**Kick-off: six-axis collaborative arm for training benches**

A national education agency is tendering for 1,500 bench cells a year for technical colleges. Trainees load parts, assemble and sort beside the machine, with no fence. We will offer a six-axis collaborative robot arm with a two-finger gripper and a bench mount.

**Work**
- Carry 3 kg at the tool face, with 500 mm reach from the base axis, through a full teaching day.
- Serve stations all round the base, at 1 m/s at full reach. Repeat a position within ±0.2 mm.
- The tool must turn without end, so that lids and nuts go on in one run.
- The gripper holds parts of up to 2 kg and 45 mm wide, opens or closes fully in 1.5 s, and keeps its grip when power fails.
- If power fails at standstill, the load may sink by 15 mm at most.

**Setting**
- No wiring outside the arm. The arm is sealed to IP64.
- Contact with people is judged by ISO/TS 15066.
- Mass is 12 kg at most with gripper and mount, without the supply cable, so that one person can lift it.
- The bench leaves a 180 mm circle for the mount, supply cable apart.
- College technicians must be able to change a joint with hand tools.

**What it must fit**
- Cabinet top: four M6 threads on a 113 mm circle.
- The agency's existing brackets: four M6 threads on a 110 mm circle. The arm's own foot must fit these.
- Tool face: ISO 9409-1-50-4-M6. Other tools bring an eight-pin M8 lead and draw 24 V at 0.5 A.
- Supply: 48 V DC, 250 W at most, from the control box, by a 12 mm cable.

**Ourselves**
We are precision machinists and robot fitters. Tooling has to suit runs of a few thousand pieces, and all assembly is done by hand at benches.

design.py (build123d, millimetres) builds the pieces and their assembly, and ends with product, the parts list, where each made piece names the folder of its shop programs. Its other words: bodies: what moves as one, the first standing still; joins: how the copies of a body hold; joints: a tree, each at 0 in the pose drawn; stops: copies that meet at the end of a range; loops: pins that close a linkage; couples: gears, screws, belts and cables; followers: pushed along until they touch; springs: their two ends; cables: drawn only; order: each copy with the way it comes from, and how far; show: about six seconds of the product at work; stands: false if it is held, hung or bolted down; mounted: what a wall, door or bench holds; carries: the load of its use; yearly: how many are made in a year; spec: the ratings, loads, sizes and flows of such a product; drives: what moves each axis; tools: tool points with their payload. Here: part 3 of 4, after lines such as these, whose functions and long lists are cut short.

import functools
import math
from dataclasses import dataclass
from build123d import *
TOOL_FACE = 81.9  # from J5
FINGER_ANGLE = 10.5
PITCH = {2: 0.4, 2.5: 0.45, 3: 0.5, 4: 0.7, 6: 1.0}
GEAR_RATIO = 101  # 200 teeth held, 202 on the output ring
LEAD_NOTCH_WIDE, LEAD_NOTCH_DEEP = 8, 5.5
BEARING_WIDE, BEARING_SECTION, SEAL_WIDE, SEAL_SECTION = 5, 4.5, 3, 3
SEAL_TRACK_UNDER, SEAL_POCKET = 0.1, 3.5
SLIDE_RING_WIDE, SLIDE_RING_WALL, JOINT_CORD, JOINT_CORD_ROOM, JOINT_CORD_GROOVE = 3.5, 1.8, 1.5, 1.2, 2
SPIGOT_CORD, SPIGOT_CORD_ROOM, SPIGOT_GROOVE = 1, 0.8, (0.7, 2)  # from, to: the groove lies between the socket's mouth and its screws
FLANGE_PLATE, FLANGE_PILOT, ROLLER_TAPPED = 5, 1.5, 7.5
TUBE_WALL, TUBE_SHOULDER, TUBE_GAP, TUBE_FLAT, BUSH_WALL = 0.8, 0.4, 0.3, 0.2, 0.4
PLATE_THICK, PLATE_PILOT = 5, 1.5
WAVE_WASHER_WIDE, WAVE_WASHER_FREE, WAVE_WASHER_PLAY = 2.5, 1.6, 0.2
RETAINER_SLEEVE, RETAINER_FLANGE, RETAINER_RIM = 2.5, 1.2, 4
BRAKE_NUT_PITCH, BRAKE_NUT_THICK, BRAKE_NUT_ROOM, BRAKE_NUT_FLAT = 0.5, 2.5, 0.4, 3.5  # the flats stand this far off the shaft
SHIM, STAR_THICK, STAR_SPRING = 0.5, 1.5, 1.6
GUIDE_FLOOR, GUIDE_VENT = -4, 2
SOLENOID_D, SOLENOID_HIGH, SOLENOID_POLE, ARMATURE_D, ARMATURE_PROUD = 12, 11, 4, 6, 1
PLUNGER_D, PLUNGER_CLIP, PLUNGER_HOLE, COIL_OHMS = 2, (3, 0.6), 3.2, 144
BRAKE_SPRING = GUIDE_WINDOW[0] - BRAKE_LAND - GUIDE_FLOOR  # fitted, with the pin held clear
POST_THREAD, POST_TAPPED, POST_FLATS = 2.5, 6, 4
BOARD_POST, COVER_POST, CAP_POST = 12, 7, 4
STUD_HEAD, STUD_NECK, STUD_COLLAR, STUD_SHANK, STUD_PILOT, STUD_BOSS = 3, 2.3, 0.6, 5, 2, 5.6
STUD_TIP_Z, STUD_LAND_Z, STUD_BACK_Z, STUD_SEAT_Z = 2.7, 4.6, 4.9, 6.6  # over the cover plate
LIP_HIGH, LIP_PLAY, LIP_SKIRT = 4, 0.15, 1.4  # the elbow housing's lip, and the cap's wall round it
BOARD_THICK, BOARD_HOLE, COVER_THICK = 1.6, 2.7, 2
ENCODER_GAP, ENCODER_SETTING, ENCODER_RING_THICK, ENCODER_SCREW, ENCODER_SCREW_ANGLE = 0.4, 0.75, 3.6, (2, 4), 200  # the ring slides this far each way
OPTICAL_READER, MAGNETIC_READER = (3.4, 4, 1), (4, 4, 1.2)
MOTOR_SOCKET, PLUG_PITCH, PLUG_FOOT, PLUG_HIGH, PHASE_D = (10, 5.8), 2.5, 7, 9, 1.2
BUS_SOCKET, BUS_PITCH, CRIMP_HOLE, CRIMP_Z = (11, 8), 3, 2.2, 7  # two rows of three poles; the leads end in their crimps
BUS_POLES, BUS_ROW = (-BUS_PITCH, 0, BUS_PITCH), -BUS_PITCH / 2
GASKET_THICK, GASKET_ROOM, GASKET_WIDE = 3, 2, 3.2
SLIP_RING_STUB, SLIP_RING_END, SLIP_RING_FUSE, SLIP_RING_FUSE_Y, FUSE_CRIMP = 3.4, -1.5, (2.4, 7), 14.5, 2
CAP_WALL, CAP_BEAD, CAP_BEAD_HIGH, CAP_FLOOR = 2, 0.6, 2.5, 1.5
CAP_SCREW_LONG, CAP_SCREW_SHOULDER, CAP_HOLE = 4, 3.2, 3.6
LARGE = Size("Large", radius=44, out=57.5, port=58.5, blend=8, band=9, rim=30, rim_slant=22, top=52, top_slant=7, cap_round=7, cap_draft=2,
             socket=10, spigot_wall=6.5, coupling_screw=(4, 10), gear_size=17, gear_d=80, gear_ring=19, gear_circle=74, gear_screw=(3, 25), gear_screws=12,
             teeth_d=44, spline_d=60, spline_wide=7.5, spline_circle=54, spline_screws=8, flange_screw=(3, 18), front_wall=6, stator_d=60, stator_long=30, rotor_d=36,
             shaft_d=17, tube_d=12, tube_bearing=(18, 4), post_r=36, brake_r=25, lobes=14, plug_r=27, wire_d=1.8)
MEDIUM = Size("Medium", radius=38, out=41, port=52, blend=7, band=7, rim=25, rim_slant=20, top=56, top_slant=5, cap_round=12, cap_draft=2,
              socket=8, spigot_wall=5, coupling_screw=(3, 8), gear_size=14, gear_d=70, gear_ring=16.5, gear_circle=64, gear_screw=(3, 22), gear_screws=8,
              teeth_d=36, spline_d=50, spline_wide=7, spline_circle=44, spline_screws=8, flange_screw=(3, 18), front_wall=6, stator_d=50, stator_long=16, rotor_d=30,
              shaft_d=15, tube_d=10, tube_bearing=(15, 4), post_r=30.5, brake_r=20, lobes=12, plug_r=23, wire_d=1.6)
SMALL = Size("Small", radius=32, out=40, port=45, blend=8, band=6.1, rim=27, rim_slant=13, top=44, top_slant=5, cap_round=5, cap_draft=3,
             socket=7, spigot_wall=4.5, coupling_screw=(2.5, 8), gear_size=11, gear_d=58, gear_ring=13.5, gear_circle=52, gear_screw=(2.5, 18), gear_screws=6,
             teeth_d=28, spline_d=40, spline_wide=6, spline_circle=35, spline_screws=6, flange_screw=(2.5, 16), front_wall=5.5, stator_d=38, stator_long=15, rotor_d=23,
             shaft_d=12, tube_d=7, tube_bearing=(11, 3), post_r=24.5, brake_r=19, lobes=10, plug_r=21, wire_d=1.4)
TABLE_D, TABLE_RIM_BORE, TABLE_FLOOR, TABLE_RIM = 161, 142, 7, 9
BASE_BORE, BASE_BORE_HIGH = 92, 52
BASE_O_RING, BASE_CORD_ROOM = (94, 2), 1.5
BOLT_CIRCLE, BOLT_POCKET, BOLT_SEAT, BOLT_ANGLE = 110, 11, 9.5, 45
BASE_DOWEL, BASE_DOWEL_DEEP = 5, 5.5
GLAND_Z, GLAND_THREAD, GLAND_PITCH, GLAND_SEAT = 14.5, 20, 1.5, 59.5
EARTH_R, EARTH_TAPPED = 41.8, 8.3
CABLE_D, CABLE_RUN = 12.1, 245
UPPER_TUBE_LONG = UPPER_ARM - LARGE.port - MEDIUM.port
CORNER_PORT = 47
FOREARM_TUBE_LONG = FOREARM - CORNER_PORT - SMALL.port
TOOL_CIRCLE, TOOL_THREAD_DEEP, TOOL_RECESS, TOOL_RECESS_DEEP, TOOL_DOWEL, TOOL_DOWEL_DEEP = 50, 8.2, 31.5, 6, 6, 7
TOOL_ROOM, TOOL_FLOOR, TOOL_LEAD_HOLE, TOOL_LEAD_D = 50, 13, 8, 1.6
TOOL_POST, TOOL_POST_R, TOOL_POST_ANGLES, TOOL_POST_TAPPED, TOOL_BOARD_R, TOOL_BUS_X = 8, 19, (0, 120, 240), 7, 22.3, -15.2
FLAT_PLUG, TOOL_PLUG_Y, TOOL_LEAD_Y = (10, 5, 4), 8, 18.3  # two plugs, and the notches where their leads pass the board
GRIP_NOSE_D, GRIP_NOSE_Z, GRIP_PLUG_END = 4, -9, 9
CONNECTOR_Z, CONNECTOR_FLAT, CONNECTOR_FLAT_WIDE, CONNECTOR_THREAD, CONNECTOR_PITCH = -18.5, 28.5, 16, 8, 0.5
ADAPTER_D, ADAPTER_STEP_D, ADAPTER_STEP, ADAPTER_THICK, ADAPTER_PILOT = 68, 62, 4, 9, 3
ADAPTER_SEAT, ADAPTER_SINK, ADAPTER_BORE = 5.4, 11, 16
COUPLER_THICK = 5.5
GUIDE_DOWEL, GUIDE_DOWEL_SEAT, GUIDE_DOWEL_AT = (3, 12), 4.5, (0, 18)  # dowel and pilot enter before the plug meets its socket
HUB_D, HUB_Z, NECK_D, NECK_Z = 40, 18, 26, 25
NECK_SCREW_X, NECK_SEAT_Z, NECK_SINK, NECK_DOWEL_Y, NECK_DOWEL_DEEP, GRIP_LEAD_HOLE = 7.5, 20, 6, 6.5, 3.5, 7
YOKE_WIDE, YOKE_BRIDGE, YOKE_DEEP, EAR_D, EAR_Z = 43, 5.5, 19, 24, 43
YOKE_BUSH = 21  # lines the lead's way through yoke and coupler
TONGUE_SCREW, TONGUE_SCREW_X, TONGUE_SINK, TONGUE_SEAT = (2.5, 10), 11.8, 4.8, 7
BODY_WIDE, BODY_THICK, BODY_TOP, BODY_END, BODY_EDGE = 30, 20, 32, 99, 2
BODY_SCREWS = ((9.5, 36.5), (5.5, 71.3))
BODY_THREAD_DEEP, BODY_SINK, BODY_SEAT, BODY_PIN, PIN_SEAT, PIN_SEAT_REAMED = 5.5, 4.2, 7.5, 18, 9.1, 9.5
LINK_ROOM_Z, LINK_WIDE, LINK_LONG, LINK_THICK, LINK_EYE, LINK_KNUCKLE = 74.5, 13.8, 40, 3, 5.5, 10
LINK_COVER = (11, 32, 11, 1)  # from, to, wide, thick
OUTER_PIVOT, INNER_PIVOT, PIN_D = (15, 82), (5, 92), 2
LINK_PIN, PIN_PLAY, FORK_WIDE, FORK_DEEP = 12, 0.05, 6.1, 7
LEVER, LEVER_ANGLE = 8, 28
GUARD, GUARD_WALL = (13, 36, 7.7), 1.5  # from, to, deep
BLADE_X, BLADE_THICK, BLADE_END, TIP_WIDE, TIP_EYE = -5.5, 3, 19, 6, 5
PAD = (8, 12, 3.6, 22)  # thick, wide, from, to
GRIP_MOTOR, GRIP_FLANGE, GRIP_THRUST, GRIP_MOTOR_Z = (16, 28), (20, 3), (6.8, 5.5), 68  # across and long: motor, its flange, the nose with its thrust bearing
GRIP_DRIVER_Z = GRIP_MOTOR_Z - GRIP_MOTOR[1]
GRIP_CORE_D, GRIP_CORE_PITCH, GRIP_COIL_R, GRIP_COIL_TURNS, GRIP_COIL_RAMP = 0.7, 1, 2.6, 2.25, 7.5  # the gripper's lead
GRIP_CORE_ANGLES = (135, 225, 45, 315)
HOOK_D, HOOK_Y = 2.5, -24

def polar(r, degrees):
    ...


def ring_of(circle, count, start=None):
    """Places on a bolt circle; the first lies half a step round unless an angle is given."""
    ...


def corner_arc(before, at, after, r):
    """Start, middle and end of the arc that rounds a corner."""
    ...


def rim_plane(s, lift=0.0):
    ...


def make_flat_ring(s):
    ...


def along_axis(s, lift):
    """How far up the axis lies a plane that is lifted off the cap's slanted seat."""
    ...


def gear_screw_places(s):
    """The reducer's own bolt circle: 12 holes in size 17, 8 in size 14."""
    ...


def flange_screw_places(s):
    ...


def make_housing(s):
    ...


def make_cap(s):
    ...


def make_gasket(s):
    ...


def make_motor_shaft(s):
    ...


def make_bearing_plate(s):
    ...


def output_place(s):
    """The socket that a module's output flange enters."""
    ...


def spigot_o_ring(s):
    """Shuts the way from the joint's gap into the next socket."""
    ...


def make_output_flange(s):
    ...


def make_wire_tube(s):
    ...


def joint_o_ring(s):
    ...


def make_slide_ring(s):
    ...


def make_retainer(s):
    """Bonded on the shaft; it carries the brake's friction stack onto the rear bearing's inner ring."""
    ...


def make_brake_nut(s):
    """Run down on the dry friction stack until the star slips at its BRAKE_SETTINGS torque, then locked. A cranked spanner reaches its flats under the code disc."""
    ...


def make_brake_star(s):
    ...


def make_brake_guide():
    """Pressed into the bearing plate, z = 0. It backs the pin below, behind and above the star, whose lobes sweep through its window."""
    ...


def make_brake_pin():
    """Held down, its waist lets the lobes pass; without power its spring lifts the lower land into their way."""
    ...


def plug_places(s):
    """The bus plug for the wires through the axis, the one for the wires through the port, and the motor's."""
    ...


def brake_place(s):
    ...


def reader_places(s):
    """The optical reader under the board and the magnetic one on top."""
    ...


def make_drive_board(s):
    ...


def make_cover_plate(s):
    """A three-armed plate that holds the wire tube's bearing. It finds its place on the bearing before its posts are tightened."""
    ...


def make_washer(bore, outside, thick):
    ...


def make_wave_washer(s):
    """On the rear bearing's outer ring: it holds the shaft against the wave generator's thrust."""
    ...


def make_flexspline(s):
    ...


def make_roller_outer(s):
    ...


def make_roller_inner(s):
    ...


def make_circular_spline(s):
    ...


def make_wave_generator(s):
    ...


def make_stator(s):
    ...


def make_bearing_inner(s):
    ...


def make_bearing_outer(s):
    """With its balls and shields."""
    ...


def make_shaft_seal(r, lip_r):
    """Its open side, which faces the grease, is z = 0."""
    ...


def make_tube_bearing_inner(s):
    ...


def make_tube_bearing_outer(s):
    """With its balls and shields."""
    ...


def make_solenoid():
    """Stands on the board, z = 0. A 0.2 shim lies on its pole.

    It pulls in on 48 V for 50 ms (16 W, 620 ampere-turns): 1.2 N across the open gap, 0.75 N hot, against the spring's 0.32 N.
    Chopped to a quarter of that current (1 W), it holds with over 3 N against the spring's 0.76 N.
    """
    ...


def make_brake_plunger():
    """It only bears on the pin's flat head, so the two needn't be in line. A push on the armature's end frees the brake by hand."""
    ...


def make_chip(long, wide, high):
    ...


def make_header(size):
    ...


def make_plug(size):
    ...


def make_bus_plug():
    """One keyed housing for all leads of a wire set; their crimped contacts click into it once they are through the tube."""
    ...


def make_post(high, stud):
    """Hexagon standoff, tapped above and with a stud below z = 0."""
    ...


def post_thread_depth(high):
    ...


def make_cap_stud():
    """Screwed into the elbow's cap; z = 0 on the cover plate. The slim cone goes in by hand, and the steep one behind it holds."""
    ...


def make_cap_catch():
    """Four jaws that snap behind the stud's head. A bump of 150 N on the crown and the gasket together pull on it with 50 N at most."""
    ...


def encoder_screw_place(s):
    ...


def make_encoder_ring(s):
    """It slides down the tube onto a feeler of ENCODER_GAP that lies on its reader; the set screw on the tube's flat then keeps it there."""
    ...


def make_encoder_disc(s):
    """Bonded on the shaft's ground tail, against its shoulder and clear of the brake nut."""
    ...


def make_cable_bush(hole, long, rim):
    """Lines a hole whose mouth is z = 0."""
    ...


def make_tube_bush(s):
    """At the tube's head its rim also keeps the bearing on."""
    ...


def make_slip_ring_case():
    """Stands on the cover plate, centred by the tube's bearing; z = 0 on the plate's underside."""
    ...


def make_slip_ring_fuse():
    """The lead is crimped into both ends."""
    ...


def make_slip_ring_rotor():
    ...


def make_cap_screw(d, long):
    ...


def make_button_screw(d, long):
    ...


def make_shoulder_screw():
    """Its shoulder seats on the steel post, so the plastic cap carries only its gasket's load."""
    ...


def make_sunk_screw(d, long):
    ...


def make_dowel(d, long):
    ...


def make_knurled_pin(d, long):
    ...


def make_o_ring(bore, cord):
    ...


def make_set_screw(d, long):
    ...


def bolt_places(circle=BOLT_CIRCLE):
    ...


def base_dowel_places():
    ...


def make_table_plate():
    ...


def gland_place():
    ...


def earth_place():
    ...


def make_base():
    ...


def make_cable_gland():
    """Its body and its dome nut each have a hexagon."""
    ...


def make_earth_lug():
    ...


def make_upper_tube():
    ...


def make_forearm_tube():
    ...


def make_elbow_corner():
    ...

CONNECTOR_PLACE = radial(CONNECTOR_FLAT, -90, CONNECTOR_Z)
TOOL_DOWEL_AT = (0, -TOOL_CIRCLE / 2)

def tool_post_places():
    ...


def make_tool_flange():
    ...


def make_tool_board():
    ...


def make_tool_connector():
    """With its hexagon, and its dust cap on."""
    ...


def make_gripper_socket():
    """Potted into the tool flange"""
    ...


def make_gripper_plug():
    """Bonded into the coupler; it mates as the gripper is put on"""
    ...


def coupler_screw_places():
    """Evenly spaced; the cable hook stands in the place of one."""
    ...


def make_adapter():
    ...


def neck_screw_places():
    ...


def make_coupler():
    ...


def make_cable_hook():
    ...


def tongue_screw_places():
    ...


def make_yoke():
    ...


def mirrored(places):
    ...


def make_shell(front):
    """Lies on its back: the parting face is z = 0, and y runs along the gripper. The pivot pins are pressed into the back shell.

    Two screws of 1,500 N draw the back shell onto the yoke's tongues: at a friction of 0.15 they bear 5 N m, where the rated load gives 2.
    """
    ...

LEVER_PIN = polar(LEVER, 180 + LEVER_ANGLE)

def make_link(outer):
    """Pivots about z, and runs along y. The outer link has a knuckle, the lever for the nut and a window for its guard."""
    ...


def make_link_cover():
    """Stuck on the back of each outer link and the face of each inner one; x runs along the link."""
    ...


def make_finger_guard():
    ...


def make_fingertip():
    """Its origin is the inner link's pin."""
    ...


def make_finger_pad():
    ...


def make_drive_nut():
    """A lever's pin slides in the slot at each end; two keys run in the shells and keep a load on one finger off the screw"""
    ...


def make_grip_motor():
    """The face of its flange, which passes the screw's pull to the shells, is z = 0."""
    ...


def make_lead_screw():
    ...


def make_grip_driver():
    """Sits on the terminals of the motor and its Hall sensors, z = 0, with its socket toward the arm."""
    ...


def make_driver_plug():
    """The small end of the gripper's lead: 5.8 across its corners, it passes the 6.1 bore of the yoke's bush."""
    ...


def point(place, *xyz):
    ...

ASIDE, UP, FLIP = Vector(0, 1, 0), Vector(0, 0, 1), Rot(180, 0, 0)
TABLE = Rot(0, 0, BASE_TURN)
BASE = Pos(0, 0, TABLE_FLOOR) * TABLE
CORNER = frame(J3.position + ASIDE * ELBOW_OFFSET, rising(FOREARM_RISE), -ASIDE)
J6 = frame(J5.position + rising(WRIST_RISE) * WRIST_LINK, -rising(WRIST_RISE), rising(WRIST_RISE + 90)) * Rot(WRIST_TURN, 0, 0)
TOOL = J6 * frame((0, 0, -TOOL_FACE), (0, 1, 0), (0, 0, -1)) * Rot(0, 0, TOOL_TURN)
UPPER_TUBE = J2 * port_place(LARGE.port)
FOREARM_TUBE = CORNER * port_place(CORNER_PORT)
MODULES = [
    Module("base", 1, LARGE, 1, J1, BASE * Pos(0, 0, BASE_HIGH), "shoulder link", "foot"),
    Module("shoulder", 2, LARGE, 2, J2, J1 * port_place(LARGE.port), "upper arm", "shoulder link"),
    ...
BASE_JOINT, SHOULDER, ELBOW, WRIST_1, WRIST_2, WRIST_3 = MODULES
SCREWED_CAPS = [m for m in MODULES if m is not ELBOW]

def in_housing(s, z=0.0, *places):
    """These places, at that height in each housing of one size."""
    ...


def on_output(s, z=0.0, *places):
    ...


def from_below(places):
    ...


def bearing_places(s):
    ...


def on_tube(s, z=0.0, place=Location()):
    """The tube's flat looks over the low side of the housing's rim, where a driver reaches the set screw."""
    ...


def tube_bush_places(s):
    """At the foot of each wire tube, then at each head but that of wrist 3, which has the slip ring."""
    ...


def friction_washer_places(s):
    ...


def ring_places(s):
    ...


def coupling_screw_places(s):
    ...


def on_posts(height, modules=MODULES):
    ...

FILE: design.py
def over_plugs(s):
    """The height at which the bus wires cross the board."""
    return s.parts_z + PLUG_HIGH + 3.2 * s.wire_d + 0.3


def on_boards(places, lift=0.0):
    return [m.at * Pos(0, 0, m.size.parts_z + lift) * p for m in MODULES for p in places(m.size)]


BUS_PLUGS = on_boards(lambda s: plug_places(s)[:2])
MOTOR_PLUGS = on_boards(lambda s: plug_places(s)[2:])
BRAKES = on_boards(lambda s: [brake_place(s)])
BRAKE_GUIDES = on_boards(lambda s: [brake_place(s)], -BOARD_POST - BOARD_THICK)

FUSE = J6 * Pos(BUS_POLES[0], SLIP_RING_FUSE_Y, over_plugs(SMALL)) * Rot(90, 0, 0)
TOOL_BOARD_Z = -TOOL_FLOOR - TOOL_POST - BOARD_THICK
TOOL_BUS_PLUG = TOOL * Pos(TOOL_BUS_X, 0, TOOL_BOARD_Z) * FLIP
FLAT_PLUGS = [TOOL * Pos(0, side * TOOL_PLUG_Y, TOOL_BOARD_Z) * FLIP for side in (-1, 1)]

LAID = Rot(90, 0, 0)  # a flat piece of the gripper, with its y along the tool's axis
FINGERS = [TOOL, TOOL * Rot(0, 0, 180)]
SIDES = ("right", "left")


def nut_z(angle):
    return OUTER_PIVOT[1] + polar(LEVER, angle - LEVER_ANGLE)[1]


def link_places(pivot):
    return [finger * LAID * Pos(*pivot) * Rot(0, 0, -FINGER_ANGLE) for finger in FINGERS]


OUTER_LINKS, INNER_LINKS = link_places(OUTER_PIVOT), link_places(INNER_PIVOT)
TIPS = [link * Pos(0, LINK_LONG) * Rot(0, 0, FINGER_ANGLE) for link in INNER_LINKS]
LINK_COVERS = [link * Plane.YZ.offset(x).location for links, x in ((OUTER_LINKS, LINK_THICK / 2), (INNER_LINKS, -LINK_THICK / 2 - LINK_COVER[3])) for link in links]
LINK_PINS = [link * Pos(*at, -LINK_PIN / 2) for outer, inner in zip(OUTER_LINKS, INNER_LINKS) for link, at in ((outer, (0, LINK_LONG)), (outer, LEVER_PIN), (inner, (0, LINK_LONG)))]


def at_each(places, piece):
    return [place * piece for place in places]


if __name__ == "__main__":
    assembly = Compound(children=[
        TABLE * make_table_plate(),  # Table plate-1
        BASE * make_base(),  # Base-1
        *at_each([BASE * Pos(x, y, BOLT_SEAT) for x, y in bolt_places()], make_cap_screw(6, 16)),  # Base bolt
        *at_each([BASE * Pos(x, y, -5) for x, y in base_dowel_places()], make_dowel(BASE_DOWEL, 10)),  # Base dowel
        BASE * gland_place() * make_cable_gland(),  # Cable gland-1
        BASE * earth_place() * make_earth_lug(),  # Earth lug-1
        BASE * earth_place() * Pos(0, 0, 0.8) * make_button_screw(4, 8),  # Earth screw-1
        BASE * Pos(0, 0, BASE_CORD_ROOM / 2) * make_o_ring(*BASE_O_RING),  # Base O-ring-1
        UPPER_TUBE * make_upper_tube(),  # Upper tube-1
        CORNER * make_elbow_corner(),  # Elbow corner-1
        FOREARM_TUBE * make_forearm_tube(),  # Forearm tube-1
        *at_each(in_housing(LARGE), make_housing(LARGE)),  # Large housing
        *at_each(in_housing(LARGE), make_cap(LARGE)),  # Large cap
        *at_each(in_housing(LARGE, 0, rim_plane(LARGE, (GASKET_ROOM - GASKET_THICK) / 2).location), make_gasket(LARGE)),  # Large cap gasket
        *at_each(ring_places(LARGE), make_flat_ring(LARGE)),  # Large flat ring
        *at_each(coupling_screw_places(LARGE), make_sunk_screw(*LARGE.coupling_screw)),  # Large coupling screw
        *at_each(in_housing(LARGE, LARGE.floor_z - BEARING_WIDE - SEAL_WIDE - SHIM), make_shaft_seal(LARGE.shaft_r, LARGE.track_r)),  # Large shaft seal
        *at_each(on_output(LARGE, LARGE.spline_z - SEAL_POCKET + SEAL_WIDE, FLIP), make_shaft_seal(LARGE.nose_r, LARGE.nose_r)),  # Large nose seal
        *at_each(bearing_places(LARGE), make_bearing_outer(LARGE)),  # Large bearing outer ring
        *at_each(bearing_places(LARGE), make_bearing_inner(LARGE)),  # Large bearing inner ring
        *at_each(in_housing(LARGE, LARGE.retainer_z), make_wave_washer(LARGE)),  # Large wave washer
        *at_each(in_housing(LARGE, LARGE.stack_z), make_stator(LARGE)),  # Large stator
        *at_each(in_housing(LARGE, LARGE.stack_z), make_washer(2 * LARGE.rotor_seat_r, LARGE.rotor_d, LARGE.stack_long)),  # Large rotor
        *at_each(in_housing(LARGE), make_motor_shaft(LARGE)),  # Large motor shaft
        *at_each(in_housing(LARGE, LARGE.plate_z), make_bearing_plate(LARGE)),  # Large bearing plate
        *at_each(in_housing(LARGE), make_wave_generator(LARGE)),  # Large wave generator
        *at_each(in_housing(LARGE), make_flexspline(LARGE)),  # Large flexspline
        *at_each(on_output(LARGE), make_circular_spline(LARGE)),  # Large circular spline
        *at_each(in_housing(LARGE), make_roller_outer(LARGE)),  # Large cross roller outer ring
        *at_each(on_output(LARGE), make_roller_inner(LARGE)),  # Large cross roller inner ring
        *at_each(in_housing(LARGE, LARGE.gear_z - LARGE.gear_ring, *from_below(gear_screw_places(LARGE))), make_cap_screw(*LARGE.gear_screw)),  # Large gear screw
        *at_each(on_output(LARGE), make_output_flange(LARGE)),  # Large output flange
        *at_each(on_output(LARGE, -sum(SPIGOT_GROOVE) / 2, output_place(LARGE)), make_o_ring(*spigot_o_ring(LARGE))),  # Large spigot O-ring

        *at_each(on_output(LARGE, LARGE.spline_z - FLANGE_PLATE, *from_below(flange_screw_places(LARGE))), make_cap_screw(*LARGE.flange_screw)),  # Large flange screw
        *at_each(on_tube(LARGE), make_wire_tube(LARGE)),  # Large wire tube
        *at_each(in_housing(LARGE, LARGE.tube_bearing_z), make_tube_bearing_outer(LARGE)),  # Large tube bearing outer ring
        *at_each(on_tube(LARGE, LARGE.tube_bearing_z), make_tube_bearing_inner(LARGE)),  # Large tube bearing inner ring
        *at_each(in_housing(LARGE, -LARGE.out), make_slide_ring(LARGE)),  # Large slide ring
        *at_each(in_housing(LARGE, SLIDE_RING_WIDE / 2 - LARGE.out), make_o_ring(*joint_o_ring(LARGE))),  # Large joint O-ring
        *at_each(tube_bush_places(LARGE), make_tube_bush(LARGE)),  # Large tube bush
        *at_each(in_housing(LARGE, LARGE.star_z - SHIM, FLIP), make_retainer(LARGE)),  # Large retainer
        *at_each(in_housing(LARGE, LARGE.hub_z), make_brake_nut(LARGE)),  # Large brake nut
        *at_each(friction_washer_places(LARGE), make_washer(LARGE.shaft_d + 0.1, LARGE.shaft_d + 2 * RETAINER_RIM, SHIM)),  # Large friction washer
        *at_each(in_housing(LARGE, LARGE.star_z), make_brake_star(LARGE)),  # Large brake star
        *at_each(in_housing(LARGE, LARGE.hub_z - STAR_SPRING), make_washer(LARGE.shaft_d + 0.2, LARGE.shaft_d + 2 * RETAINER_RIM - 0.2, STAR_SPRING)),  # Large star spring
        *at_each(in_housing(LARGE, LARGE.disc_z), make_encoder_disc(LARGE)),  # Large encoder disc
        *at_each(on_tube(LARGE, LARGE.magnet_z), make_encoder_ring(LARGE)),  # Large encoder ring
        *at_each(in_housing(LARGE, LARGE.board_z), make_drive_board(LARGE)),  # Large drive board
        *at_each(in_housing(LARGE, LARGE.cover_z), make_cover_plate(LARGE)),  # Large cover plate
        *at_each(in_housing(MEDIUM), make_housing(MEDIUM)),  # Medium housing
        *at_each(in_housing(MEDIUM), make_cap(MEDIUM)),  # Medium cap
        *at_each(in_housing(MEDIUM, along_axis(MEDIUM, LIP_HIGH), rim_plane(MEDIUM, (GASKET_ROOM - GASKET_THICK) / 2).location), make_gasket(MEDIUM)),  # Medium cap gasket
        *at_each(ring_places(MEDIUM), make_flat_ring(MEDIUM)),  # Medium flat ring
        *at_each(coupling_screw_places(MEDIUM), make_sunk_screw(*MEDIUM.coupling_screw)),  # Medium coupling screw
        *at_each(in_housing(MEDIUM, MEDIUM.floor_z - BEARING_WIDE - SEAL_WIDE - SHIM), make_shaft_seal(MEDIUM.shaft_r, MEDIUM.track_r)),  # Medium shaft seal
        *at_each(on_output(MEDIUM, MEDIUM.spline_z - SEAL_POCKET + SEAL_WIDE, FLIP), make_shaft_seal(MEDIUM.nose_r, MEDIUM.nose_r)),  # Medium nose seal
        *at_each(bearing_places(MEDIUM), make_bearing_outer(MEDIUM)),  # Medium bearing outer ring
        *at_each(bearing_places(MEDIUM), make_bearing_inner(MEDIUM)),  # Medium bearing inner ring
        *at_each(in_housing(MEDIUM, MEDIUM.retainer_z), make_wave_washer(MEDIUM)),  # Medium wave washer
        *at_each(in_housing(MEDIUM, MEDIUM.stack_z), make_stator(MEDIUM)),  # Medium stator
        *at_each(in_housing(MEDIUM, MEDIUM.stack_z), make_washer(2 * MEDIUM.rotor_seat_r, MEDIUM.rotor_d, MEDIUM.stack_long)),  # Medium rotor
        *at_each(in_housing(MEDIUM), make_motor_shaft(MEDIUM)),  # Medium motor shaft
        *at_each(in_housing(MEDIUM, MEDIUM.plate_z), make_bearing_plate(MEDIUM)),  # Medium bearing plate
        *at_each(in_housing(MEDIUM), make_wave_generator(MEDIUM)),  # Medium wave generator
        *at_each(in_housing(MEDIUM), make_flexspline(MEDIUM)),  # Medium flexspline
        *at_each(on_output(MEDIUM), make_circular_spline(MEDIUM)),  # Medium circular spline
        *at_each(in_housing(MEDIUM), make_roller_outer(MEDIUM)),  # Medium cross roller outer ring
        *at_each(on_output(MEDIUM), make_roller_inner(MEDIUM)),  # Medium cross roller inner ring
        *at_each(in_housing(MEDIUM, MEDIUM.gear_z - MEDIUM.gear_ring, *from_below(gear_screw_places(MEDIUM))), make_cap_screw(*MEDIUM.gear_screw)),  # Medium gear screw
        *at_each(on_output(MEDIUM), make_output_flange(MEDIUM)),  # Medium output flange
        *at_each(on_output(MEDIUM, -sum(SPIGOT_GROOVE) / 2, output_place(MEDIUM)), make_o_ring(*spigot_o_ring(MEDIUM))),  # Medium spigot O-ring
        *at_each(on_output(MEDIUM, MEDIUM.spline_z - FLANGE_PLATE, *from_below(flange_screw_places(MEDIUM))), make_cap_screw(*MEDIUM.flange_screw)),  # Medium flange screw
        *at_each(on_tube(MEDIUM), make_wire_tube(MEDIUM)),  # Medium wire tube
        *at_each(in_housing(MEDIUM, MEDIUM.tube_bearing_z), make_tube_bearing_outer(MEDIUM)),  # Medium tube bearing outer ring
        *at_each(on_tube(MEDIUM, MEDIUM.tube_bearing_z), make_tube_bearing_inner(MEDIUM)),  # Medium tube bearing inner ring
        *at_each(in_housing(MEDIUM, -MEDIUM.out), make_slide_ring(MEDIUM)),  # Medium slide ring
        *at_each(in_housing(MEDIUM, SLIDE_RING_WIDE / 2 - MEDIUM.out), make_o_ring(*joint_o_ring(MEDIUM))),  # Medium joint O-ring
        *at_each(tube_bush_places(MEDIUM), make_tube_bush(MEDIUM)),  # Medium tube bush
        *at_each(in_housing(MEDIUM, MEDIUM.star_z - SHIM, FLIP), make_retainer(MEDIUM)),  # Medium retainer
        *at_each(in_housing(MEDIUM, MEDIUM.hub_z), make_brake_nut(MEDIUM)),  # Medium brake nut
        *at_each(friction_washer_places(MEDIUM), make_washer(MEDIUM.shaft_d + 0.1, MEDIUM.shaft_d + 2 * RETAINER_RIM, SHIM)),  # Medium friction washer
        *at_each(in_housing(MEDIUM, MEDIUM.star_z), make_brake_star(MEDIUM)),  # Medium brake star
        *at_each(in_housing(MEDIUM, MEDIUM.hub_z - STAR_SPRING), make_washer(MEDIUM.shaft_d + 0.2, MEDIUM.shaft_d + 2 * RETAINER_RIM - 0.2, STAR_SPRING)),  # Medium star spring
        *at_each(in_housing(MEDIUM, MEDIUM.disc_z), make_encoder_disc(MEDIUM)),  # Medium encoder disc
        *at_each(on_tube(MEDIUM, MEDIUM.magnet_z), make_encoder_ring(MEDIUM)),  # Medium encoder ring
        *at_each(in_housing(MEDIUM, MEDIUM.board_z), make_drive_board(MEDIUM)),  # Medium drive board
        *at_each(in_housing(MEDIUM, MEDIUM.cover_z), make_cover_plate(MEDIUM)),  # Medium cover plate
        *at_each(in_housing(SMALL), make_housing(SMALL)),  # Small housing
        *at_each(in_housing(SMALL), make_cap(SMALL)),  # Small cap
        *at_each(in_housing(SMALL, 0, rim_plane(SMALL, (GASKET_ROOM - GASKET_THICK) / 2).location), make_gasket(SMALL)),  # Small cap gasket
        *at_each(ring_places(SMALL), make_flat_ring(SMALL)),  # Small flat ring
        *at_each(coupling_screw_places(SMALL), make_sunk_screw(*SMALL.coupling_screw)),  # Small coupling screw
        *at_each(in_housing(SMALL, SMALL.floor_z - BEARING_WIDE - SEAL_WIDE - SHIM), make_shaft_seal(SMALL.shaft_r, SMALL.track_r)),  # Small shaft seal
        *at_each(on_output(SMALL, SMALL.spline_z - SEAL_POCKET + SEAL_WIDE, FLIP), make_shaft_seal(SMALL.nose_r, SMALL.nose_r)),  # Small nose seal
        *at_each(bearing_places(SMALL), make_bearing_outer(SMALL)),  # Small bearing outer ring
        *at_each(bearing_places(SMALL), make_bearing_inner(SMALL)),  # Small bearing inner ring
        *at_each(in_housing(SMALL, SMALL.retainer_z), make_wave_washer(SMALL)),  # Small wave washer
        *at_each(in_housing(SMALL, SMALL.stack_z), make_stator(SMALL)),  # Small stator
        *at_each(in_housing(SMALL, SMALL.stack_z), make_washer(2 * SMALL.rotor_seat_r, SMALL.rotor_d, SMALL.stack_long)),  # Small rotor
        *at_each(in_housing(SMALL), make_motor_shaft(SMALL)),  # Small motor shaft
        *at_each(in_housing(SMALL, SMALL.plate_z), make_bearing_plate(SMALL)),  # Small bearing plate
        *at_each(in_housing(SMALL), make_wave_generator(SMALL)),  # Small wave generator
        *at_each(in_housing(SMALL), make_flexspline(SMALL)),  # Small flexspline
        *at_each(on_output(SMALL), make_circular_spline(SMALL)),  # Small circular spline
        *at_each(in_housing(SMALL), make_roller_outer(SMALL)),  # Small cross roller outer ring
        *at_each(on_output(SMALL), make_roller_inner(SMALL)),  # Small cross roller inner ring
        *at_each(in_housing(SMALL, SMALL.gear_z - SMALL.gear_ring, *from_below(gear_screw_places(SMALL))), make_cap_screw(*SMALL.gear_screw)),  # Small gear screw
        *at_each(on_output(SMALL), make_output_flange(SMALL)),  # Small output flange
        *at_each(on_output(SMALL, -sum(SPIGOT_GROOVE) / 2, output_place(SMALL)), make_o_ring(*spigot_o_ring(SMALL))),  # Small spigot O-ring
        *at_each(on_output(SMALL, SMALL.spline_z - FLANGE_PLATE, *from_below(flange_screw_places(SMALL))), make_cap_screw(*SMALL.flange_screw)),  # Small flange screw
        *at_each(on_tube(SMALL), make_wire_tube(SMALL)),  # Small wire tube
        *at_each(in_housing(SMALL, SMALL.tube_bearing_z), make_tube_bearing_outer(SMALL)),  # Small tube bearing outer ring
        *at_each(on_tube(SMALL, SMALL.tube_bearing_z), make_tube_bearing_inner(SMALL)),  # Small tube bearing inner ring
        *at_each(in_housing(SMALL, -SMALL.out), make_slide_ring(SMALL)),  # Small slide ring
        *at_each(in_housing(SMALL, SLIDE_RING_WIDE / 2 - SMALL.out), make_o_ring(*joint_o_ring(SMALL))),  # Small joint O-ring
        *at_each(tube_bush_places(SMALL), make_tube_bush(SMALL)),  # Small tube bush
        *at_each(in_housing(SMALL, SMALL.star_z - SHIM, FLIP), make_retainer(SMALL)),  # Small retainer
        *at_each(in_housing(SMALL, SMALL.hub_z), make_brake_nut(SMALL)),  # Small brake nut
        *at_each(friction_washer_places(SMALL), make_washer(SMALL.shaft_d + 0.1, SMALL.shaft_d + 2 * RETAINER_RIM, SHIM)),  # Small friction washer
        *at_each(in_housing(SMALL, SMALL.star_z), make_brake_star(SMALL)),  # Small brake star
        *at_each(in_housing(SMALL, SMALL.hub_z - STAR_SPRING), make_washer(SMALL.shaft_d + 0.2, SMALL.shaft_d + 2 * RETAINER_RIM - 0.2, STAR_SPRING)),  # Small star spring
        *at_each(in_housing(SMALL, SMALL.disc_z), make_encoder_disc(SMALL)),  # Small encoder disc
        *at_each(on_tube(SMALL, SMALL.magnet_z), make_encoder_ring(SMALL)),  # Small encoder ring
        *at_each(in_housing(SMALL, SMALL.board_z), make_drive_board(SMALL)),  # Small drive board
        *at_each(in_housing(SMALL, SMALL.cover_z), make_cover_plate(SMALL)),  # Small cover plate
        *at_each(on_posts(lambda s: s.plate_z + PLATE_THICK), make_post(BOARD_POST, 10)),  # Board post
        *at_each(on_posts(lambda s: s.parts_z), make_post(COVER_POST, 6)),  # Cover post
        *at_each(on_posts(lambda s: s.cover_z + COVER_THICK, SCREWED_CAPS), make_post(CAP_POST, 6)),  # Cap post
        *at_each(on_posts(lambda s: s.boss_z + CAP_FLOOR, SCREWED_CAPS), make_shoulder_screw()),  # Cap screw
        *at_each(on_posts(lambda s: s.cover_z + COVER_THICK, [ELBOW]), make_cap_stud()),  # Cap stud
        *at_each(on_posts(lambda s: s.cover_z + COVER_THICK, [ELBOW]), make_cap_catch()),  # Cap catch
        *at_each([p for s in (LARGE, MEDIUM, SMALL) for p in on_tube(s, s.magnet_z, encoder_screw_place(s))], make_set_screw(*ENCODER_SCREW)),  # Encoder set screw
        *at_each(BRAKES, make_solenoid()),  # Brake solenoid
        *at_each(BRAKES, make_brake_plunger()),  # Brake plunger
        *at_each(BRAKE_GUIDES, make_brake_guide()),  # Brake guide
        *at_each(BRAKE_GUIDES, make_brake_pin()),  # Brake pin
        *at_each([p * Pos(0, 0, GUIDE_FLOOR) for p in BRAKE_GUIDES], make_washer(3.94, 4.5, BRAKE_SPRING)),  # Brake spring
        *at_each(on_boards(lambda s: [reader_places(s)[0] * FLIP], -BOARD_THICK), make_chip(*OPTICAL_READER)),  # Motor encoder reader
        *at_each(on_boards(lambda s: reader_places(s)[1:]), make_chip(*MAGNETIC_READER)),  # Output encoder reader
        *at_each([*BUS_PLUGS, TOOL_BUS_PLUG], make_header(BUS_SOCKET)),  # Bus socket
        *at_each(MOTOR_PLUGS, make_header(MOTOR_SOCKET)),  # Motor socket
        *at_each([*BUS_PLUGS, TOOL_BUS_PLUG], make_bus_plug()),  # Bus plug
        *at_each(MOTOR_PLUGS, make_plug(MOTOR_SOCKET)),  # Motor plug
        J6 * Pos(0, 0, SMALL.cover_z) * make_slip_ring_case(),  # Slip ring case-1
        WRIST_3.output * Pos(0, 0, SMALL.cover_z) * make_slip_ring_rotor(),  # Slip ring rotor-1
        WRIST_3.output * Pos(0, 0, SMALL.cover_z + SLIP_RING_END + 0.5) * make_washer(SLIP_RING_STUB, 2 * SMALL.way_r + 0.4, 3.6),  # Slip ring sleeve-1
        FUSE * make_slip_ring_fuse(),  # Slip ring fuse-1
        TOOL * make_tool_flange(),  # Tool flange-1
        TOOL * CONNECTOR_PLACE * make_tool_connector(),  # Tool connector-1
        TOOL * Pos(0, 0, TOOL_BOARD_Z) * make_tool_board(),  # Tool board-1
        *at_each([TOOL * Pos(0, 0, -TOOL_FLOOR) * p for p in from_below(tool_post_places())], make_post(TOOL_POST, 6)),  # Tool board post
        *at_each([TOOL * Pos(0, 0, TOOL_BOARD_Z) * p for p in from_below(tool_post_places())], make_button_screw(POST_THREAD, 6)),  # Tool board screw
        *at_each(FLAT_PLUGS, make_chip(*FLAT_PLUG)),  # Tool plug
        TOOL * make_gripper_socket(),  # Gripper socket-1
        TOOL * make_gripper_plug(),  # Gripper plug-1
        TOOL * make_adapter(),  # Gripper adapter-1
        *at_each([TOOL * Pos(x, y, ADAPTER_SEAT) for x, y in ring_of(TOOL_CIRCLE, 4)], make_button_screw(6, 12)),  # Adapter screw
        TOOL * Pos(*TOOL_DOWEL_AT, -6) * make_dowel(TOOL_DOWEL, 12),  # Adapter dowel-1
        TOOL * make_coupler(),  # Gripper coupler-1
        TOOL * Pos(*GUIDE_DOWEL_AT, ADAPTER_THICK + GUIDE_DOWEL_SEAT - GUIDE_DOWEL[1]) * make_dowel(*GUIDE_DOWEL),  # Guide dowel-1
        *at_each([TOOL * Pos(x, y, ADAPTER_THICK + COUPLER_THICK) for x, y in coupler_screw_places()], make_cap_screw(3, 12)),  # Coupler screw
        TOOL * Pos(0, HOOK_Y, ADAPTER_THICK) * make_cable_hook(),  # Cable hook-1
        TOOL * make_yoke(),  # Gripper yoke-1
        TOOL * Pos(0, 0, NECK_Z + YOKE_BRIDGE) * FLIP * make_cable_bush(GRIP_LEAD_HOLE, YOKE_BUSH, 1.5),  # Yoke bush-1
        *at_each([TOOL * Pos(0, 0, NECK_SEAT_Z) * p for p in from_below(neck_screw_places())], make_cap_screw(3, 10)),  # Yoke screw
        *at_each([TOOL * Pos(0, side * NECK_DOWEL_Y, NECK_Z - 3) for side in (1, -1)], make_knurled_pin(PIN_D, 8)),  # Yoke dowel
        FINGERS[1] * LAID * make_shell(front=True),  # Front shell-1
        FINGERS[0] * LAID * make_shell(front=False),  # Back shell-1
        *at_each([TOOL * LAID * Pos(0, 0, -TONGUE_SEAT) * p for p in from_below(tongue_screw_places())], make_cap_screw(*TONGUE_SCREW)),  # Tongue screw
        *at_each([TOOL * LAID * Pos(0, 0, -BODY_SEAT) * p for p in from_below(mirrored(BODY_SCREWS))], make_cap_screw(2, 12)),  # Shell screw
        *at_each([TOOL * LAID * Pos(x, y, -BODY_PIN / 2) for x, y in mirrored([OUTER_PIVOT, INNER_PIVOT])], make_dowel(PIN_D, BODY_PIN)),  # Pivot pin
        *at_each(OUTER_LINKS, make_link(outer=True)),  # Outer link
        *at_each(INNER_LINKS, make_link(outer=False)),  # Inner link
        *at_each(LINK_PINS, make_knurled_pin(PIN_D, LINK_PIN)),  # Link pin
        *at_each([link * Plane.YZ.offset(-LINK_THICK / 2 - GUARD[2]).location for link in OUTER_LINKS], make_finger_guard()),  # Finger guard
        *at_each(LINK_COVERS, make_link_cover()),  # Link cover
        *at_each(TIPS, make_fingertip()),  # Fingertip
        *at_each([tip * Pos(BLADE_X, PAD[2]) * LAID.inverse() for tip in TIPS], make_finger_pad()),  # Finger pad
        TOOL * Pos(0, 0, nut_z(FINGER_ANGLE)) * make_drive_nut(),  # Drive nut-1
        TOOL * Pos(0, 0, GRIP_MOTOR_Z) * make_grip_motor(),  # Gripper motor-1
        TOOL * Pos(0, 0, GRIP_MOTOR_Z) * make_lead_screw(),  # Lead screw-1
        TOOL * Pos(0, 0, GRIP_DRIVER_Z) * make_grip_driver(),  # Gripper driver-1
        TOOL * Pos(0, 0, GRIP_DRIVER_Z) * make_driver_plug(),  # Driver plug-1
    ])


# ================================================================ cables
def listed(vector):
    return [round(v, 4) for v in vector]


def cable(d, finish, corners):
    """A lead along straight runs between corners (body, point), bent at a little over three diameters."""
    at = [p for _, p in corners]
    through = [(corners[0][0], at[0], at[1] - at[0])]
    for k in range(1, len(at) - 1):
        before, after = at[k] - at[k - 1], at[k + 1] - at[k]
        if before.get_angle(after) < 10:
            through.append((corners[k][0], at[k], before.normalized() + after.normalized()))
        else:
            start, _, end = corner_arc(at[k - 1], at[k], at[k + 1], 3.2 * d)
            through += [(corners[k][0], start, before), (corners[k][0], end, after)]
    through.append((corners[-1][0], at[-1], at[-1] - at[-2]))
    return {"d": d, "finish": finish, "through": [[body, listed(p), listed(heading.normalized())] for body, p, heading in through]}


def corners_on(body, place, *points):
    return [(body, point(place, *p)) for p in points]


BUS_WIRES = ("red plastic", "black plastic", "white plastic")  # 48 V, return, and the twisted pair with the control core as one strand


def in_bundle(s, k):
    return polar(0.62 * s.wire_d, 210 - 120 * k)


def axis_run(m, k):
    """Wire k from its plug, over the cover plate and down the wire tube, where it twists; the arch gives the 0.3 by which a full turn shortens it."""
    s, (x, y) = m.size, in_bundle(m.size, k)
    return [*corners_on(m.case, m.at, (BUS_POLES[k], BUS_ROW + s.plug_r, s.parts_z + CRIMP_Z), (BUS_POLES[k], BUS_ROW + s.plug_r, over_plugs(s)), (x, y, over_plugs(s)), (x, y, s.cover_z)),
            *corners_on(m.driven, m.at, (x, y, s.tube_z))]


def port_run(m, k, mouth):
    """Wire k from a point in the port, up beside the motor and over to its plug."""
    s, (_, y, z) = m.size, (m.at.inverse() * Pos(mouth)).position
    return corners_on(m.case, m.at, (s.bus_x + z, y, z), (s.bus_x + z, y, over_plugs(s)), (BUS_POLES[k], BUS_ROW - s.plug_r, over_plugs(s)), (BUS_POLES[k], BUS_ROW - s.plug_r, s.parts_z + CRIMP_Z))


def bus_runs(k):
    """Wire k of each wire set, from the base to the tool, with its diameter."""
    into = lambda run, m: run + port_run(m, k, run[-1][1])
    base = axis_run(BASE_JOINT, k)
    x, y, _ = (BASE.inverse() * Pos(base[-1][1])).position
    base += corners_on("foot", BASE, (x, y, GLAND_Z + x), (SHEATH_END, y, GLAND_Z + x))
    tube = corners_on("upper arm", UPPER_TUBE, (*in_bundle(MEDIUM, k), UPPER_TUBE_LONG / 2))
    elbow = axis_run(ELBOW, k)
    x, y, _ = (CORNER.inverse() * Pos(elbow[-1][1])).position
    elbow += corners_on("forearm", CORNER, (x, y, x), (CORNER_PORT + FOREARM_TUBE_LONG / 2, y, x))
    spread = (k - 1) * 1.6
    to_slip_ring = axis_run(WRIST_3, k)[:2] + corners_on(WRIST_3.case, J6, (BUS_POLES[k], math.sqrt(6.2**2 - BUS_POLES[k] ** 2), over_plugs(SMALL)))
    fuse = corners_on(WRIST_3.case, FUSE, (0, 0, FUSE_CRIMP), (0, 0, SLIP_RING_FUSE[1] - FUSE_CRIMP))
    feeds = [to_slip_ring] if k else [to_slip_ring[:2] + fuse[:1], fuse[1:] + to_slip_ring[2:]]
    x, y = in_bundle(SMALL, k)
    plug = TOOL_BOARD_Z - PLUG_HIGH
    loop, level, arch, pole = 14.5 - spread, plug + 3.5 - x, plug - 4.7, TOOL_BUS_X + BUS_POLES[k]  # a loop of slack round the hub, to plug it before the flange goes on
    to_tool = corners_on("hand", TOOL, (x, y, -SLIP_RING_END - SMALL.cover_z - TOOL_FACE), (x, y, level), (loop, y, level), (loop, loop, arch), (pole, loop, arch), (pole, -BUS_ROW, arch),
                         (pole, -BUS_ROW, TOOL_BOARD_Z - CRIMP_Z))
    return [(LARGE.wire_d, base), (LARGE.wire_d, into(axis_run(SHOULDER, k), BASE_JOINT)), (MEDIUM.wire_d, into(into(tube, SHOULDER)[::-1], ELBOW)),
            *[(SMALL.wire_d, run) for run in (into(elbow, WRIST_1), into(axis_run(WRIST_1, k), WRIST_2), into(axis_run(WRIST_2, k), WRIST_3), *feeds, to_tool)]]


def motor_leads(m):
    s = m.size
    z, top = s.plate_z - LEAD_NOTCH_DEEP + 1.8, s.parts_z + PLUG_HIGH
    return [cable(PHASE_D, finish, corners_on(m.case, m.at, (s.stator_d / 2 - 1.6, y, z), (s.lead_x, y, z), (s.lead_x, y, top + 4), (s.motor_plug_x, y, top + 4), (s.motor_plug_x, y, top)))
            for y, finish in ((-PLUG_PITCH, "yellow plastic"), (0, "green plastic"), (PLUG_PITCH, "blue plastic"))]


def tool_lead(side, *start):
    """Through a notch of the tool board, and over into its plug."""
    top, y = TOOL_BOARD_Z - FLAT_PLUG[2], side * TOOL_LEAD_Y
    arch = top - 3.3 * TOOL_LEAD_D
    return cable(TOOL_LEAD_D, "grey plastic", corners_on("hand", TOOL, *start, (0, y, CONNECTOR_Z), (0, y, arch), (0, side * TOOL_PLUG_Y, arch), (0, side * TOOL_PLUG_Y, top)))


def gripper_core(k):
    """Core k of the gripper's four, coiled in the yoke's bush: drawn out by 13, the lead is long enough to be plugged before the drive is laid in its shell."""
    long, steps = BODY_TOP - GRIP_PLUG_END, round(8 * GRIP_COIL_TURNS)

    def at(z):
        coiled = math.sin(math.pi / 2 * min(z, long - z, GRIP_COIL_RAMP) / GRIP_COIL_RAMP) ** 2
        pole, swing = polar(abs(k - 1.5) * GRIP_CORE_PITCH, 180 * (k < 2)), polar(GRIP_COIL_R, 360 * GRIP_COIL_TURNS * z / long + GRIP_CORE_ANGLES[k])
        return point(TOOL, *[a + (b - a) * coiled for a, b in zip(pole, swing)], GRIP_PLUG_END + z)

    heights = [long * step / steps for step in range(steps + 1)]
    return {"d": GRIP_CORE_D, "finish": "grey plastic", "through": [["hand", listed(at(z)), listed((at(z + 0.01) - at(z - 0.01)).normalized())] for z in heights]}


SHEATH_END = GLAND_SEAT - 14
robot_cable = cable(CABLE_D, "black rubber", corners_on("foot", BASE, (SHEATH_END, 0, GLAND_Z), (90, 0, GLAND_Z), (150, 0, 4), (CABLE_RUN, 0, CABLE_D / 2 - TABLE_FLOOR)))
earth_wire = cable(LARGE.wire_d, "green plastic", corners_on("foot", BASE, (SHEATH_END, 3.5, GLAND_Z), (35, 3.5, GLAND_Z), (5, 20, 30), (-20, 0, BASE_BORE_HIGH - 1.8), (12 - EARTH_R, 0, BASE_BORE_HIGH - 1.8)))
tool_leads = tool_lead(-1, (0, 5 - CONNECTOR_FLAT, CONNECTOR_Z)), tool_lead(1, (0, 0, -TOOL_FLOOR), (0, 0, CONNECTOR_Z))
gripper_lead = [gripper_core(k) for k in range(4)]


# ================================================================ pieces
ALUMINIUM, GREY, BLUE, DARK = "aluminium 6061-T6", "#9d9ca3 paint", "#5aa5d6 plastic", "#625d5d paint"
# Rated and peak N m, N m an ampere, grams
MOTORS = {LARGE: (0.6, 1.9, 0.127, 330), MEDIUM: (0.27, 0.9, 0.1, 90), SMALL: (0.11, 0.33, 0.06, 55)}
# The controller's limit in N m, degrees a second, the reducer's grams and the mean N m that it bears in motion
JOINT_RATINGS = {LARGE: (56, 180, 570, 39), MEDIUM: (28, 180, 410, 14), SMALL: (12, 360, 230, 9)}

# N m at which the star is set to slip (61, 30 and 13 at the joint), newtons that this takes at a friction of 0.15, the spring's strip (1,020 MPa at most)
BRAKE_SETTINGS = {LARGE: (0.6, 190, 0.3), MEDIUM: (0.3, 105, 0.22), SMALL: (0.13, 55, 0.15)}
# The wave washer's newtons as fitted, its waves and the thickness of its strip
BEARING_PRELOADS = {LARGE: (95, 4, 0.3), MEDIUM: (75, 4, 0.25), SMALL: (40, 3, 0.25)}
GEAR_EFFICIENCY = 0.7  # with the seals' drag


def rated_torque(s):
    """The lesser of what the motor gives without end and the mean that the reducer bears.

    The level forearm with the full payload asks 16 N m of the elbow: its motor holds that (19), and the controller keeps a cycle's mean under 14.
    """
    return min(round(MOTORS[s][0] * GEAR_RATIO * GEAR_EFFICIENCY, 1), JOINT_RATINGS[s][3])


def peak_amps(s):
    return JOINT_RATINGS[s][0] / GEAR_RATIO / GEAR_EFFICIENCY / MOTORS[s][2]


def made(name, material, finish, *threads):
    return {name: {"folder": name.lower().replace(" ", "_"), "material": material, "finish": finish, **({"threads": list(threads)} if threads else {})}}


def bought(name, what, finish, material, grams, *threads):
    return {name: {"bought": what, "finish": finish, "material": material, "grams": grams, **({"threads": list(threads)} if threads else {})}}


def standard(name, what):
    return {name: {"bought": what}}


def thread(male, d, z0, z1, at=(0, 0), pitch=None):
    return {"male": male, "d": d, "pitch": pitch or PITCH[d], "from": [*at, z0], "to": [*at, z1]}


def post(name, high, stud, finish="brass", material="brass"):
    return bought(name, f"hexagon standoff M{POST_THREAD} x {high}, male-female", finish, material, round(0.08 * (high + 3), 1),
                  thread(True, POST_THREAD, 0, -stud), thread(False, POST_THREAD, high, high - post_thread_depth(high)))


def sized_pieces(s):
    (rated, peak, per_amp, motor_grams), gear_grams, (_, spring_newtons, strip) = MOTORS[s], JOINT_RATINGS[s][2], BRAKE_SETTINGS[s]
    set_screw, (preload, waves, washer_strip) = encoder_screw_place(s), BEARING_PRELOADS[s]
    n, d, (sunk_d, sunk_long) = s.name, s.flange_screw[0], s.coupling_screw
    motor = f"frameless three-phase servo motor {s.stator_d} x {s.stator_long}, 48 V, {rated} Nm rated, {peak} Nm peak, {per_amp} Nm/A"
    gear = f"strain wave reducer size {s.gear_size}, hat type, 200/202 teeth, with crossed roller bearing"
    bearing = "BEARING " + {12: "6801", 15: "6802", 17: "6803"}[s.shaft_d]
    tube_bearing = "thin ball bearing {}, {} x {} x {}".format({7: "MR117ZZ", 10: "6700ZZ", 12: "6701ZZ"}[s.tube_d], s.tube_d, *s.tube_bearing)
    tube_bearing_grams, roller_z = {7: 0.8, 10: 1.9, 12: 3.1}[s.tube_d], s.gear_z - s.gear_ring
    return {
        **made(f"{n} housing", "aluminium A380", GREY),
        **made(f"{n} cap", "PP", BLUE),
        **made(f"{n} cap gasket", "foam", "black rubber"),  # closed-cell EPDM
        **made(f"{n} flat ring", "rubber NBR", "black rubber"),
        **made(f"{n} motor shaft", "steel C45", "steel", thread(True, s.shaft_d, s.disc_z, s.hub_z - 2 * BRAKE_NUT_PITCH, pitch=BRAKE_NUT_PITCH)),
        **made(f"{n} bearing plate", ALUMINIUM, "aluminium"),
        **made(f"{n} output flange", "aluminium 7075-T6", "aluminium"),
        **made(f"{n} wire tube", "stainless steel 304", "stainless steel"),
        **made(f"{n} slide ring", "PTFE", "light grey plastic"),  # the polyimide-filled seal grade
        **made(f"{n} retainer", "free-cutting steel 11SMnPb30", "blackened steel"),
        **made(f"{n} brake nut", "free-cutting steel 11SMnPb30", "blackened steel", thread(False, s.shaft_d, 0, BRAKE_NUT_THICK, pitch=BRAKE_NUT_PITCH)),
        **made(f"{n} brake star", "spring steel", "blackened steel"),
        **made(f"{n} drive board", "FR4", "green plastic"),
        **made(f"{n} cover plate", "aluminium 5052-H32", "aluminium"),
        **bought(f"{n} coupling screw", f"countersunk screw DIN 965 TX M{sunk_d}x{sunk_long}", "zinc steel", "steel", round(0.007 * sunk_d**2 * sunk_long, 1), thread(True, sunk_d, -2, -sunk_long)),
        **standard(f"{n} gear screw", "ISO4762 M{}x{}".format(*s.gear_screw)),
        **standard(f"{n} flange screw", "ISO4762 M{}x{}".format(*s.flange_screw)),
        **standard(f"{n} joint O-ring", "ORING {}x{}".format(*joint_o_ring(s))),
        **standard(f"{n} spigot O-ring", "ORING {}x{}".format(*spigot_o_ring(s))),
        **bought(f"{n} tube bush", f"flanged nylon cable bush for a {2 * s.way_r:g} mm hole", "white plastic", "PA6", 0.1),
        **standard(f"{n} bearing outer ring", bearing),
        **standard(f"{n} bearing inner ring", bearing),
        **bought(f"{n} shaft seal", f"radial shaft seal {s.shaft_d} x {2 * s.seal_r:g} x {SEAL_WIDE}", "black rubber", "rubber NBR", 1),
        **bought(f"{n} nose seal", f"radial shaft seal {2 * s.nose_r:g} x {2 * (s.nose_r + SEAL_SECTION):g} x {SEAL_WIDE}", "black rubber", "rubber NBR", 1),
        **bought(f"{n} tube bearing outer ring", tube_bearing, "steel", "bearing steel", round(0.7 * tube_bearing_grams, 1)),
        **bought(f"{n} tube bearing inner ring", tube_bearing, "steel", "bearing steel", round(0.3 * tube_bearing_grams, 1)),
        **bought(f"{n} wave washer", f"wave washer for a {2 * s.bearing_r:g} bearing, {waves} waves of {WAVE_WASHER_WIDE} x {washer_strip} strip, {WAVE_WASHER_FREE} high when free, {preload} N as fitted",
                 "blackened steel", "spring steel", 0.3),
        **bought(f"{n} stator", motor, "copper", "electrical steel", round(0.72 * motor_grams)),
        **bought(f"{n} rotor", motor, "blackened steel", "steel", round(0.28 * motor_grams)),
        **bought(f"{n} wave generator", gear, "steel", "steel", round(0.1 * gear_grams)),
        **bought(f"{n} flexspline", gear, "steel", "steel", round(0.08 * gear_grams)),
        **bought(f"{n} circular spline", gear, "blackened steel", "steel", round(0.12 * gear_grams)),
        **bought(f"{n} cross roller outer ring", gear, "steel", "steel", round(0.4 * gear_grams)),
        **bought(f"{n} cross roller inner ring", gear, "steel", "steel", round(0.3 * gear_grams), *[thread(False, d, roller_z, roller_z + ROLLER_TAPPED, at) for at in flange_screw_places(s)]),
        **bought(f"{n} friction washer", f"bronze thrust washer {s.shaft_d} x {s.shaft_d + 2 * RETAINER_RIM} x {SHIM}", "brass", "phosphor bronze", 1),
        **bought(f"{n} star spring", f"nested wave spring {s.shaft_d} x {s.shaft_d + 2 * RETAINER_RIM}, 3 turns of {strip} strip, 2.5 high when free, {spring_newtons} N as fitted",
                 "blackened steel", "spring steel", round(0.28 * strip * (s.shaft_d + RETAINER_RIM), 1)),
        **bought(f"{n} encoder disc", f"reflective optical code disc on its hub, {2 * s.nose_r:g} x {2 * s.disc_r}", "chrome", "aluminium", 2),
        **bought(f"{n} encoder ring", f"magnetic nonius ring on its hub, {2 * s.ring_seat_r:g} x {2 * s.magnet_r:g}", "dark grey plastic", "steel", 7,
                 {**thread(False, ENCODER_SCREW[0], 0, 0), "from": listed(point(set_screw, 0, 0, 1.6)), "to": listed(point(set_screw, 0, 0, TUBE_FLAT - ENCODER_SCREW[1]))}),
    }


SOLENOID_UNIT = f"tubular push solenoid {SOLENOID_D} x {SOLENOID_HIGH}, {COIL_OHMS} ohm, 1 W held, pulled in by a 50 ms pulse of 48 V"
SLIP_RING_UNIT = "capsule slip ring, 4 ways, 2 A"
GRIP_UNIT = "16 mm brushless gear motor 12 V 10 W with Hall sensors, 35:1 planetary gearbox and greased M3 lead screw on a thrust bearing, 0.14 Nm rated"
pieces = {
    **made("Table plate", "mild steel S235", "#d9d8dc paint"),
    **made("Base", ALUMINIUM, "aluminium"),
    **made("Upper tube", ALUMINIUM, "aluminium"),
    **made("Elbow corner", "aluminium A356", GREY),
    **made("Forearm tube", ALUMINIUM, "aluminium"),
    **standard("Base bolt", "ISO4762 M6x16"),  # the four countersunk M6 x 16 for the cabinet are packed loose in the box, and not listed here
    **standard("Base dowel", "ISO2338 5x10"),
    **standard("Earth screw", "ISO7380 M4x8"),
    **standard("Base O-ring", "ORING {}x{}".format(*BASE_O_RING)),
    **bought("Cable gland", "cable gland M20 with sealing ring and bend relief, for cable of 7 to 13 mm", "black plastic", "PA6", 5, thread(True, GLAND_THREAD, 0, -10, pitch=GLAND_PITCH)),
    **bought("Earth lug", "serrated crimp ring terminal M4", "zinc steel", "copper", 1),
    **sized_pieces(LARGE),
    **sized_pieces(MEDIUM),
    **sized_pieces(SMALL),
    **post("Board post", BOARD_POST, 10),
    **post("Cover post", COVER_POST, 6),
    **post("Cap post", CAP_POST, 6, "zinc steel", "steel"),
    **bought("Cap screw", f"button head shoulder screw M{POST_THREAD}x{CAP_SCREW_LONG}, shoulder {CAP_SCREW_SHOULDER} x {CAP_FLOOR}, with a sealing bead under its head", "stainless steel", "stainless steel", 0.3,
             thread(True, POST_THREAD, -CAP_FLOOR, -CAP_SCREW_LONG)),
    **standard("Encoder set screw", "ISO4026 M{}x{}".format(*ENCODER_SCREW)),
    **bought("Cap stud", f"cone-headed snap stud {STUD_HEAD} with a {POST_THREAD} thread-forming shank for plastics", "zinc steel", "steel", 0.4,
             thread(True, POST_THREAD, STUD_SEAT_Z, STUD_SEAT_Z + STUD_SHANK, pitch=-0.9)),
    **bought("Cap catch", "releasable acetal snap socket on a brass M2.5 stud, lets go at 70 N", "white plastic", "acetal", 0.5, thread(True, POST_THREAD, 0, -6)),
    **bought("Brake solenoid", SOLENOID_UNIT, "zinc steel", "steel", 7),
    **bought("Brake plunger", SOLENOID_UNIT, "steel", "steel", 2),
    **made("Brake guide", "steel C45", "blackened steel"),
    **made("Brake pin", "stainless steel 420", "stainless steel"),
    **bought("Brake spring", "compression spring 0.28 x 4.5 x 6.5, 4 active coils, 0.2 N/mm", "steel", "spring steel", 0.04),
    **bought("Motor encoder reader", "reflective optical encoder sensor 3.3 V", "black plastic", "epoxy", 0.1),
    **bought("Output encoder reader", "off-axis absolute magnetic encoder sensor 3.3 V", "black plastic", "epoxy", 0.1),
    **bought("Bus socket", "keyed, latching board header, 2 x 3 poles, 3.0 pitch, 10 A", "white plastic", "PA6", 1),
    **bought("Motor socket", "keyed board header, 3 poles, 2.5 pitch, 6.5 A", "white plastic", "PA6", 0.5),
    **bought("Bus plug", "keyed plug housing, 2 x 3 poles, 3.0 pitch, with click-in crimp contacts of 10 A, 2.0 across, for leads to 1.8", "green plastic", "PA6", 0.9),
    **bought("Motor plug", "keyed crimp plug, 3 poles, 2.5 pitch, 6.5 A", "white plastic", "PA6", 0.5),
    **bought("Slip ring fuse", "in-line fuse 1 A 125 V, sleeved, on the red lead", "yellow plastic", "ceramic", 0.1),
    **bought("Slip ring sleeve", "silicone sleeve, 1.2 mm wall", "red rubber", "silicone", 0.1),
    **bought("Slip ring case", SLIP_RING_UNIT, "black plastic", "PA6", 2),
    **bought("Slip ring rotor", SLIP_RING_UNIT, "brass", "brass", 2),
    **made("Tool flange", ALUMINIUM, "aluminium"),
    **made("Tool board", "FR4", "green plastic"),
    **bought("Tool connector", "M8 panel connector, 8 pins, with dust cap", "chrome", "brass", 7, thread(True, CONNECTOR_THREAD, 0, -5, pitch=CONNECTOR_PITCH)),
    **post("Tool board post", TOOL_POST, 6),
    **standard("Tool board screw", "ISO7380 M2.5x6"),
    **bought("Tool plug", "keyed top-entry header with its plug, 8 poles, 1.0 pitch, 1 A", "white plastic", "PA6", 0.3),
    **bought("Gripper socket", "sealed miniature round socket, 4 poles, keyed, 1 A", "black plastic", "PA6", 0.7),
    **bought("Gripper plug", "miniature round plug, 4 poles, keyed, 1 A", "black plastic", "PA6", 1),
    **made("Gripper adapter", ALUMINIUM, "aluminium"),
